Builders of small machine slides, such as printers, routers, gauges and packing machines, need a linear ball bearing bush. It must run freely along a hardened round shaft and fit the housings they already use for the common 16 mm size. Each slide rides on two or more bushes spaced along its shafts, so a bush carries radial load only, from any side, and no torque. The machine has its own end stops.

The bushes work in dusty air without liquid spray. They must keep dust out and grease in, and need not hold pressure. Fitters draw the shaft out during service, and nothing may fall from the bush when they do.

This is a middle-priced catalogue product, so cost counts, but early wear loses customers. The maker is a bearing works with machining, heat treatment, presswork, and plastics and rubber moulding. Its suppliers offer castings, sintered parts, wire forms, rolling elements, strip, bar, tube and coatings.

| Need | Target or limit |
|---|---|
| Yearly volume | 200,000 |
| Housing | 28 mm H7; bush 28 mm, 0/−0.013 |
| Length | 37 mm, 0/−0.2 |
| Mounting circlips | two outside grooves, 1.6 mm wide, 27 mm across, 26.5 mm (0/−0.2) over their outer walls |
| Shaft | 16 mm h6, at least 58 HRC; running bore 16 mm, 0/−0.009 |
| Static load, any direction, no running clearance | 1,000 N without denting |
| Life under a steady 200 N | 2,000 km |
| Stroke | not limited by the bush |
| Speed | 1.5 m/s |
| Temperature | −10 to +70 °C |
| Drag of the sealing, whole bush | 4 N at most |

## Design

## Six millimetres of radial room

The shaft and housing leave (28 − 16)/2 = 6 mm for balls, guidance and outer wall. The circlip grooves take 0.5 mm of that locally.

Three cases set the design:

- **Static:** 1,000 N from any side, including directly over one row of balls.
- **Life:** 2,000 km at 200 N needs a dynamic rating of 200 × (2,000/50)^(1/3) = 684 N.
- **Service:** the balls must stay in without the shaft.

## Sending the balls back

Balls in a simple cage travel half as far as the bush. A 20 mm row in a 37 mm sleeve would allow only 2 × 17 = 34 mm of stroke, so the balls must recirculate.

A return row directly above the loaded row needs two ball diameters, 6.35 mm with the balls chosen below. That exceeds the room before any wall is added. I put the return beside the loaded row instead, in a flat racetrack tangent to the shaft. Moving 4.5 mm sideways lifts a ball's centre from 9.59 to 10.59 mm from the axis, which takes it 1 mm clear of the shaft.

## Ball size and number of circuits

I take 5,300 MPa as the denting limit. For a 3.175 mm ball on the shaft, the effective radius R is 1.45 mm and the contact modulus E* is 114 GPa. The stress (6FE*²/R²)^(1/3)/π reaches the limit at F = 124 N.

The straight part of each land, the ground track over a loaded row, is 21 mm long. It always covers at least six evenly spread balls. The weakest direction is straight over one row, where the neighbouring rows help according to their angle:

| Circuits | Row factor | Static load, six balls a row | Result |
|---|---:|---:|---|
| 4 | 1.00 | 744 N | too low |
| 5 | 1.11 | 823 N | too low |
| 6 | 1.35 | 1,007 N | chosen |

Balls of 2.5 mm would bear about 80 N each. Eight to a row give 8 × 80 × 1.35 = 864 N, which is too little. Balls of 3.969 mm on the same 4.5 mm spacing would reach 25.9 mm across in the return row. That leaves less than 0.6 mm under the circlip groove, against 1.2 mm now.

Each circuit has two 22.75 mm straights and two turns of 2.25 mm radius, 59.6 mm in all. Eighteen balls add up to 57.15 mm. Cutting across the turns costs them another 1.4 mm of track, so about 1.1 mm stays free. A nineteenth does not fit.

## Loading a ball gently

The sleeve carries the load, and the cage only guides. The lands lie on 16 + 2 × 3.175 = 22.35 mm. At 124 N the ball's two contacts flatten by about 0.015 mm together. Each land therefore ends in an arc that falls 0.025 mm over 1.5 mm, so a ball is free before the steeper ramp begins.

Channels reaching 24.6 mm across give the return balls room. They run straight through, so they can be broached. The sleeve's mouths are 24.7 mm across, so the channels do not cut the shoulders at the ends.

## A cage that leaves the mould

The tracks face outward in six directions. A one-piece cage needs a mould with six radial slides. I split it into six identical segments, each with its track, slit and joint open along one pull. The price is more handling at assembly.

A tongue and groove lock neighbouring segments like an arch, and a lobe on each keys into a sleeve channel. The slit to the shaft is 2.75 mm wide, so a 3.175 mm ball cannot pass. Without the shaft it drops about 0.2 mm and rests on the lips.

## Closing the ends

The sleeve is hardened before assembly, so its edge cannot be rolled over the cage. A split spring ring at each end holds the cage. It opens into a 25.7 mm groove behind a shoulder 0.5 mm high. At 0.61 mm thick, it passes over the 0.5 mm seal groove without dropping in.

A rubber seal snaps into that outer groove. Its lip is 15.6 mm across when free, so it grips the shaft by 0.4 mm on the diameter and points outward to wipe off dust. A steel washer stiffens it behind the rim.

## What each piece is made from

| Piece | Count | Material | Process and its demands |
|---|---:|---|---|
| Sleeve | 1 | bearing steel 100Cr6 | turned from tube, broached, hardened, ground; through channels, grooves cut soft |
| Cage segment | 6 | acetal | two-plate injection mould; all features open along the pull, 1° draft on the track |
| Ball | 108 | bearing steel 100Cr6 | bought, 3.175 mm, sorted by size |
| Stop ring | 2 | spring steel | blanked from hard strip; one thickness, rounded ends |
| Seal washer | 2 | steel DC01 | pierced and blanked; flat, phosphated for bonding |
| Seal | 2 | nitrile rubber | moulded and cured onto the washer |

At 1.2 million segments a year, moulding tools pay for themselves. The rings and washers, 400,000 of each, suit press tools.

## Assembly

1. Wash and gauge the sleeve, and choose the ball class.
2. Close one stop ring through a funnel and let it open in its groove.
3. Set six segments round a mandrel and fill them with counted balls, held by grease and a loading collar.
4. Align the lobes with the channels and push the filled cage in.
5. Fit the second ring, then check running on a gauge shaft.
6. Snap in the seals and oil the bush.

## Check against the brief

| Target | Verdict |
|---|---|
| 200,000 a year | Processes suit the volume; cost not worked out, and piece prices and assembly time are needed before release |
| Housing fit and length | Met: 28 mm h6, 36.9 mm long |
| Circlip grooves | Met: 1.6 mm wide, 27 mm across, 26.4 mm over the walls |
| Running bore | Not yet shown: 22.35 mm lands, 0/−0.009, fill the whole band with balls of nominal size; ball classes must be set so that each land less two balls stays within it; gauged at assembly |
| 1,000 N static | Not surely met: 1,007 N with six equal balls under the straight part of each land; balls on the eased ends add a little, but a ball 0.0005 mm oversize takes about 5% more load. The permitted ball spread must go into the sum before release, followed by a dent test |
| 2,000 km at 200 N | To be tested; an estimated 775 N rating gives 50 × (775/200)³ = 2,900 km |
| Unlimited stroke | Met by closed circuits |
| 1.5 m/s | To be tested |
| −10 to +70 °C | Cage fit open: a 50 °C rise takes 0.15 of 0.28 mm end play and 0.06 of 0.1 mm radial play; limits for the segments' length and outer radius are still to be set, so that moulding and sleeve tolerances fit in the other 0.13 mm and 0.04 mm; cold seals to be tested |
| Seal drag, 4 N | To be tested; estimated at 2 N for both |
| Dust out, grease in | To be tested; a lip seal at each end |
| Balls stay in | Met: slit narrower than the ball, 2.75 against 3.175 mm; the seals' hold while the shaft is drawn out is to be tested |

## Trade-offs I accept

- **Clearance:** a loose shaft takes load off the neighbouring rows. One row alone, with six balls, bears 744 N.
- **Cage play:** as drawn, the cage can sink 0.1 mm in the sleeve and still clears the shaft by 0.1 mm. A 0.4 mm lead-in guides the entering shaft.
- **Thin ends:** the sleeve wall thins to 0.7 mm between the seal groove and the outside chamfer, and the flat of the end face is about 0.35 mm wide. The bush must be pushed squarely into a chamfered housing, and a set screw would distort it.
- **Ring gap:** the fitted ring leaves 3.7 mm of its circumference open, so one segment has less shoulder to bear on.
- **Grease:** the seals also keep out oil dripped on the shaft. Grease must go directly onto the balls, and a worn bush is replaced whole.

design.py (build123d, millimetres) builds the pieces and their assembly, and ends with product, the parts list, where each made piece names the folder of its shop programs.

FILE: design.py
"""Linear ball bush LM16, closed, with a seal at each end."""
from math import atan2, cos, degrees, radians, sin, tan

from build123d import *


# Standard faces: linear bush LM16, with its grooves for two mounting circlips
SHAFT_D = 16
SLEEVE_D = 28
LENGTH = 37
CLIP_D, CLIP_W, CLIP_SPAN = 27, 1.6, 26.5
AXIAL_BAND = 0.2  # length and span are 0/-0.2, and are made to the middle of that
STATIC_N = 1180

# Sleeve
CHAMFER_L, CHAMFER_ANGLE = 1.6, 30
MOUTH_D, MOUTH_L = 24.7, 0.9
RIM_R, MOUTH_BREAK = 0.4, 0.15
SEAL_GROOVE_D, SEAL_GROOVE_W = 25.6, 0.5  # too narrow for the stop ring to drop into on its way
RIB_W = 0.5  # between the grooves: the stop ring's shoulder
RING_GROOVE_D, RING_GROOVE_W = 25.7, 0.7
LAND_L = 21  # the straight part of a land
EASE_L, EASE_H = 1.5, 0.025  # a ground arc at each end of a land loads the balls gradually
RAMP_D = 23.7
CHANNEL_D, CHANNEL_R = 24.6, 4  # channels over the return rows

# Ball circuits: each is a flat racetrack, tangent to the shaft at its loaded row
CIRCUITS = 6  # the rows on either side share the load, however the bush is turned
BALL_D = 3.175  # 1/8 inch
ROW_BALLS, BALL_PITCH = 7, 3.25
TURN_BALLS, TURN_R = 2, 2.25
FIRST_ROW = -5

# Cage: one segment for each circuit, since a one-piece cage needs six radial slides
CAGE_L, CAGE_BORE, BORE_LEAD = 31.6, 16.4, 0.4
COLLAR_D, COLLAR_L, COLLAR_FILLET = 20.5, 0.6, 0.3  # backs the turns, inside the stop ring
CAGE_PLAY = 0.1  # a side, in the sleeve
SEAM_ANGLE, TONGUE_ANGLE = -15.5, -21  # root and crest of a segment's tongue, from its loaded row
TRACK_PLAY, TRACK_DRAFT = 0.2, 1
SLIT_W = 2.75  # narrower than a ball, which so stays in

# Stop ring: drawn free, larger than its groove; the gap lets it close to the mouth
RING_D, RING_BORE, RING_T = 26.1, 22.1, 0.61
RING_GAP, RING_CORNER = 5, 0.5

# Seal: drawn free, the lip smaller than the shaft and the rim's root wider than its groove
SEAL_T = 1
LIP_BORE, LIP_TIP_D, LIP_ROOT_D, LIP_H, LIP_LAND = 15.6, 16.3, 18.3, 1.6, 0.3
HEEL_D, HEEL_H = 16.7, 0.6  # back of the lip
BEAD_BORE, BEAD_H = 24.1, 1.2
SEAL_D, RIM_LAND = 25.3, 0.25
RIM_ROOM = 0.2  # past the rim's crest, so that it springs out into its groove
WASHER_D, WASHER_BORE, WASHER_T = 24.3, 21, 0.3  # backs the rim almost to the mouth

END = (LENGTH - AXIAL_BAND / 2) / 2
CLIP_Z = (CLIP_SPAN - AXIAL_BAND / 2) / 2
CHAMFER_D = SLEEVE_D - 2 * CHAMFER_L * tan(radians(CHAMFER_ANGLE))
SEAL_Z = END - MOUTH_L - SEAL_GROOVE_W - RIB_W
RING_Z = SEAL_Z - RING_GROOVE_W
GROOVES = [(SEAL_GROOVE_D, SEAL_Z + RIB_W, SEAL_GROOVE_W), (RING_GROOVE_D, RING_Z, RING_GROOVE_W)]
RIM_H = RIB_W + SEAL_GROOVE_W - RIM_ROOM
CAGE_END = CAGE_L / 2 + COLLAR_L
LAND_D = SHAFT_D + 2 * BALL_D
EASE_R = (EASE_L ** 2 + EASE_H ** 2) / (2 * EASE_H)
TRACK_W = BALL_D + TRACK_PLAY
ROW_R = (SHAFT_D + BALL_D) / 2
ROW_END = ROW_BALLS * BALL_PITCH / 2
ROW_ANGLE = 360 / CIRCUITS
TURN_PITCH = 180 / TURN_BALLS
RETURN_ANGLE = degrees(atan2(2 * TURN_R, ROW_R))


def polar(radius, angle):
    return radius * cos(radians(angle)), radius * sin(radians(angle))


def lobed_section(play=0):
    """The sleeve's bore: lands for the loaded rows, channels for the return rows."""
    with BuildSketch() as section:
        Circle(LAND_D / 2 - play)
        with PolarLocations(CHANNEL_D / 2 - CHANNEL_R, CIRCUITS, RETURN_ANGLE):
            with Locations(Rot(0, 0, 180)):
                Circle(CHANNEL_R - play)
    return section.sketch


def make_sleeve():
    with BuildPart() as sleeve:
        with BuildSketch(Plane.XZ) as wall:
            with BuildLine():
                ease = RadiusArc((LAND_D / 2, LAND_L / 2), (LAND_D / 2 + EASE_H, LAND_L / 2 + EASE_L), EASE_R)
                Polyline(ease @ 0, (LAND_D / 2, 0), (SLEEVE_D / 2, 0), (SLEEVE_D / 2, END - CHAMFER_L),
                         (CHAMFER_D / 2, END), (MOUTH_D / 2, END), (MOUTH_D / 2, RING_Z),
                         (RAMP_D / 2, RING_Z), ease @ 1)
            make_face()
            fillet(wall.vertices().group_by(Axis.Y)[-1].sort_by(Axis.X)[-1], RIM_R)
            chamfer(wall.vertices().group_by(Axis.Y)[-1].sort_by(Axis.X)[0], MOUTH_BREAK)
            with Locations((SLEEVE_D / 2, CLIP_Z - CLIP_W / 2)):
                Rectangle(SLEEVE_D - CLIP_D, CLIP_W, mode=Mode.SUBTRACT)
            for diameter, z, width in GROOVES:
                with Locations((0, z + width / 2)):
                    Rectangle(diameter, width, mode=Mode.SUBTRACT)
            mirror(about=Plane.XZ)
        revolve(axis=Axis.Z)
        extrude(lobed_section(), END, both=True, mode=Mode.SUBTRACT)
    return sleeve.part


def track():
    """The room for one circuit, open toward +x: loaded row on y = 0, two turns, return row and slit."""
    flare = BALL_D * tan(radians(TRACK_DRAFT))
    with BuildPart() as room:
        with BuildSketch(Plane.XY.offset(ROW_END)) as groove:
            with BuildLine(Pos(ROW_R, 0)):
                floor = CenterArc((0, 0), TRACK_W / 2, 90, 180)
                Polyline(floor @ 1, (BALL_D, -TRACK_W / 2 - flare), (BALL_D, TRACK_W / 2 + flare), floor @ 0)
            make_face()
        extrude(amount=-2 * ROW_END)
        revolve(groove.sketch, Axis((0, TURN_R, ROW_END), (-1, 0, 0)), 180)
        add(room.part.rotate(Axis((0, TURN_R, 0), (1, 0, 0)), 180))
        # The slit runs on into the turns, until the balls have left the shaft
        with BuildSketch(Plane.YZ.offset(ROW_R)):
            with BuildLine() as path:
                CenterArc((TURN_R, ROW_END), TURN_R, 90, 90)
                Line((0, ROW_END), (0, -ROW_END))
                CenterArc((TURN_R, -ROW_END), TURN_R, 180, 90)
            SlotArc(path.wire(), SLIT_W)
        extrude(amount=-BALL_D)
    return room.part


def seam(turned=0):
    """The vee in which two segments meet, from the bore outward: a tongue on one, a groove in the other."""
    corners = [(SHAFT_D / 2, SEAM_ANGLE), (ROW_R, TONGUE_ANGLE), (LAND_D / 2, SEAM_ANGLE), (SLEEVE_D, SEAM_ANGLE)]
    return [polar(radius, angle + turned) for radius, angle in corners]


def make_cage_segment():
    with BuildPart() as segment:
        extrude(lobed_section(CAGE_PLAY), CAGE_L / 2, both=True)
        Cylinder(COLLAR_D / 2, 2 * CAGE_END)
        Hole(CAGE_BORE / 2)
        circles = segment.edges().filter_by(GeomType.CIRCLE).group_by(SortBy.RADIUS)
        chamfer(circles.group(CAGE_BORE / 2), BORE_LEAD)
        fillet(circles.group(COLLAR_D / 2).sort_by(Axis.Z)[1:-1], COLLAR_FILLET)
        with BuildSketch():
            Polygon((0, 0), *seam(), *reversed(seam(ROW_ANGLE)), align=None)
        extrude(amount=END, both=True, mode=Mode.INTERSECT)
        add(track(), mode=Mode.SUBTRACT)
    return segment.part


def make_ball():
    with BuildPart() as ball:
        Sphere(BALL_D / 2)
    return ball.part


def make_stop_ring():
    with BuildPart() as ring:
        with BuildSketch() as outline:
            Circle(RING_D / 2)
            Circle(RING_BORE / 2, mode=Mode.SUBTRACT)
            Rectangle(RING_D, RING_GAP, align=(Align.MIN, Align.CENTER), mode=Mode.SUBTRACT)
            fillet(outline.vertices(), RING_CORNER)
        extrude(amount=RING_T)
    return ring.part


def make_seal_washer():
    with BuildPart() as washer:
        with BuildSketch():
            Circle(WASHER_D / 2)
            Circle(WASHER_BORE / 2, mode=Mode.SUBTRACT)
        extrude(amount=WASHER_T)
    return washer.part


def make_seal():
    with BuildPart() as seal:
        with BuildSketch(Plane.XZ):
            Polygon((HEEL_D / 2, WASHER_T), (WASHER_D / 2, WASHER_T), (WASHER_D / 2, 0),  # bed of the washer
                    (MOUTH_D / 2, 0), (MOUTH_D / 2, WASHER_T),  # pilot
                    (SEAL_D / 2, RIM_H - RIM_LAND), (SEAL_D / 2, RIM_H),  # rim, whose cone wedges on the rib
                    (MOUTH_D / 2, RIM_H + RIM_ROOM), (MOUTH_D / 2, BEAD_H), (BEAD_BORE / 2, BEAD_H),  # bead
                    (BEAD_BORE / 2, SEAL_T), (LIP_ROOT_D / 2, SEAL_T),  # face
                    (LIP_TIP_D / 2, LIP_H), (LIP_BORE / 2, LIP_H), (LIP_BORE / 2, LIP_H - LIP_LAND),  # lip
                    (HEEL_D / 2, HEEL_H), align=None)
        revolve(axis=Axis.Z)
    return seal.part


if __name__ == "__main__":
    lying = Location((0, 0, SLEEVE_D / 2), (0, 90, FIRST_ROW))
    ends = [lying * Rot(180, 0, 0), lying]
    circuits = [lying * place for place in PolarLocations(ROW_R, CIRCUITS)]
    # Half a circuit is a row and the turn after it: first the loaded half, then the return half
    halves = [circuit * Pos(0, TURN_R, 0) * Rot(flip, 0, 0) * Pos(0, 0, ROW_END)
              for circuit in circuits for flip in (0, 180)]
    row = [Pos(0, -TURN_R, -BALL_PITCH * k) for k in range(ROW_BALLS, 0, -1)]
    turn = [Rot(-TURN_PITCH * k, 0, 0) * Pos(0, -TURN_R, 0) for k in range(TURN_BALLS)]
    segment, ball = make_cage_segment(), make_ball()
    ring, washer, seal = make_stop_ring(), make_seal_washer(), make_seal()

    assembly = Compound(children=[
        lying * make_sleeve(),  # Sleeve-1
        *[lying * place * segment for place in PolarLocations(0, CIRCUITS)],  # Cage segment
        *[half * place * ball for half in halves for place in row + turn],  # Ball
        *[end * Pos(0, 0, SEAL_Z - RING_T) * ring for end in ends],  # Stop ring
        *[end * Pos(0, 0, SEAL_Z) * washer for end in ends],  # Seal washer
        *[end * Pos(0, 0, SEAL_Z) * seal for end in ends],  # Seal
    ])

    # The balls circulate without end, both ways; the joints run one pitch, which is two pitches of stroke
    bodies, joints, step_on, filling = {"bush": ["Sleeve-1"]}, [], {}, []
    count = len(row + turn)
    for n, half in enumerate(halves):
        balls = [f"Ball-{n * count + k + 1}" for k in range(count)]
        outward, along = half.x_axis.direction, half.z_axis.direction
        row_name, next_row = (f"{('loaded', 'return')[k % 2]} row {n // 2 + 1}" for k in (n, n + 1))
        turn_name = f"turn {n + 1}"
        bodies |= {row_name: balls[:ROW_BALLS], turn_name: balls[ROW_BALLS:]}
        joints += [
            {"name": row_name, "type": "slide", "on": "bush", "moves": row_name, "at": (half * turn[0]).position,
             "axis": along, "range": [0, BALL_PITCH], "after": {turn_name: TURN_PITCH}},
            {"name": turn_name, "type": "hinge", "on": "bush", "moves": turn_name, "at": half.position,
             "axis": -outward, "range": [0, TURN_PITCH], "after": {next_row: BALL_PITCH}}]
        step_on |= {row_name: BALL_PITCH, turn_name: TURN_PITCH}
        filling += [{"put": [name], "from": outward, "travel": 2 * BALL_D} for name in balls]
    closing = [{"put": [f"Cage segment-{n + 1}"], "from": [1, 0, 0], "travel": LENGTH} for n in range(CIRCUITS)]
    # A row that lies at an angle to the load takes cos^1.5 of what the row under it takes
    slants = {n % CIRCUITS: cos(radians(n * ROW_ANGLE)) for n in (-1, 0, 1)}
    row_load = STATIC_N / sum(slant ** 2.5 for slant in slants.values())

    product = {
        "name": "Linear ball bush LM16, sealed",
        "yearly": 200000,
        "part_of": "linear guide of a machine slide",
        "pieces": {
            # The sleeve is bright from fine grinding, and oiled; grooves and chamfers stay as tumbled
            "Sleeve": {"folder": "sleeve", "material": "bearing steel 100Cr6", "finish": "polished steel"},
            "Cage segment": {"folder": "cage_segment", "material": "acetal (POM)", "finish": "black plastic"},
            "Ball": {"bought": f"BALL {BALL_D}", "material": "bearing steel 100Cr6"},
            "Stop ring": {"folder": "stop_ring", "material": "spring steel", "finish": "blackened steel", "flexible": True},
            "Seal washer": {"folder": "seal_washer", "material": "steel DC01", "finish": "black phosphated steel"},
            "Seal": {"folder": "seal", "material": "rubber NBR", "finish": "black rubber"},
        },
        "bodies": bodies,
        # The cage needs no join: its segments lock like an arch, tongue in groove, each lobe keys into a channel,
        # and their shoulders lie between the stop rings
        # A tapered funnel closes each stop ring, which then springs open in its groove
        "joins": [join for n in (1, 2) for join in (
            [f"Stop ring-{n}", "Sleeve-1", "snap"],
            [f"Seal-{n}", f"Seal washer-{n}", "overmould"],
            [f"Seal-{n}", "Sleeve-1", "snap"])],
        "joints": joints,
        "order": [
            {"put": ["Sleeve-1"]},
            {"put": ["Stop ring-1"], "from": [-1, 0, 0], "travel": 10},
            # A mandrel, grease and a loading collar hold segments and balls until they are in the sleeve
            {"group": "filled cage", "steps": [*closing, *filling]},
            {"put": ["@filled cage"], "from": [1, 0, 0], "travel": LENGTH},
            {"put": ["Stop ring-2"], "from": [1, 0, 0], "travel": 10},
            # The rubber is cured onto its washer in the mould
            *[step for n, side in ((1, -1), (2, 1)) for step in (
                {"group": f"seal {n}", "steps": [{"put": [f"Seal washer-{n}"]},
                                                 {"put": [f"Seal-{n}"], "from": [side, 0, 0], "travel": 5}]},
                {"put": [f"@seal {n}"], "from": [side, 0, 0], "travel": 10})],
        ],
        "show": [{"move": {name: k * way for name, way in step_on.items()}, "seconds": 1.5} for k in (1, 0, 1, 0)],
        "stands": False,
        "mounted": ["Sleeve-1"],  # in the machine's housing, 28 H7, between two circlips
        # The shaft presses the balls straight onto the sleeve's lands; the cage stands clear of them
        "carries": [{"on": bodies[f"loaded row {n + 1}"], "newtons": round(row_load * slant ** 1.5),
                     "way": circuits[n].x_axis.direction} for n, slant in slants.items()],
        "tolerances": {
            "Sleeve": {
                "general": "ISO 2768-fH", "datums": [[0, (MOUTH_D + CHAMFER_D) / 4, END], [0, SLEEVE_D / 2, 0]],
                "features": [
                    {"at": [0, 0, 0], "d": SLEEVE_D, "size": "h6", "ra": 0.4},
                    {"at": [0, 0, 0], "d": LAND_D, "size": [-0.009, 0], "position": 0.012, "ra": 0.2},
                    *[{"at": [0, d / 2, side * z], "place": AXIAL_BAND / 4} for side in (-1, 1) for d, z in (
                        ((MOUTH_D + CHAMFER_D) / 2, END), ((CLIP_D + SLEEVE_D) / 2, CLIP_Z),
                        ((MOUTH_D + RING_GROOVE_D) / 2, SEAL_Z))],
                    *[{"at": [0, 0, side * (z + width / 2)], "d": d, "size": "JS10"} for side in (-1, 1)
                      for d, z, width in (*GROOVES, (MOUTH_D, END - MOUTH_L, MOUTH_L))]]},
            "Cage segment": {
                "datums": [[*polar(CAGE_BORE / 2, RETURN_ANGLE), 0]],
                "features": [{"at": point, "place": 0.045} for point in (
                    *[[CAGE_BORE / 2, side * SLIT_W / 2, 0] for side in (-1, 1)],  # lips
                    *[Line(*seam(turned)[1:3]) @ 0.5 for turned in (0, ROW_ANGLE)])]}},  # tongue and groove
        "spec": {"size": [LENGTH, SLEEVE_D, SLEEVE_D], "grams": 69, "celsius": [-20, 80],
                 "mates": [["Sleeve-1", "linear bush LM16"]]},
    }
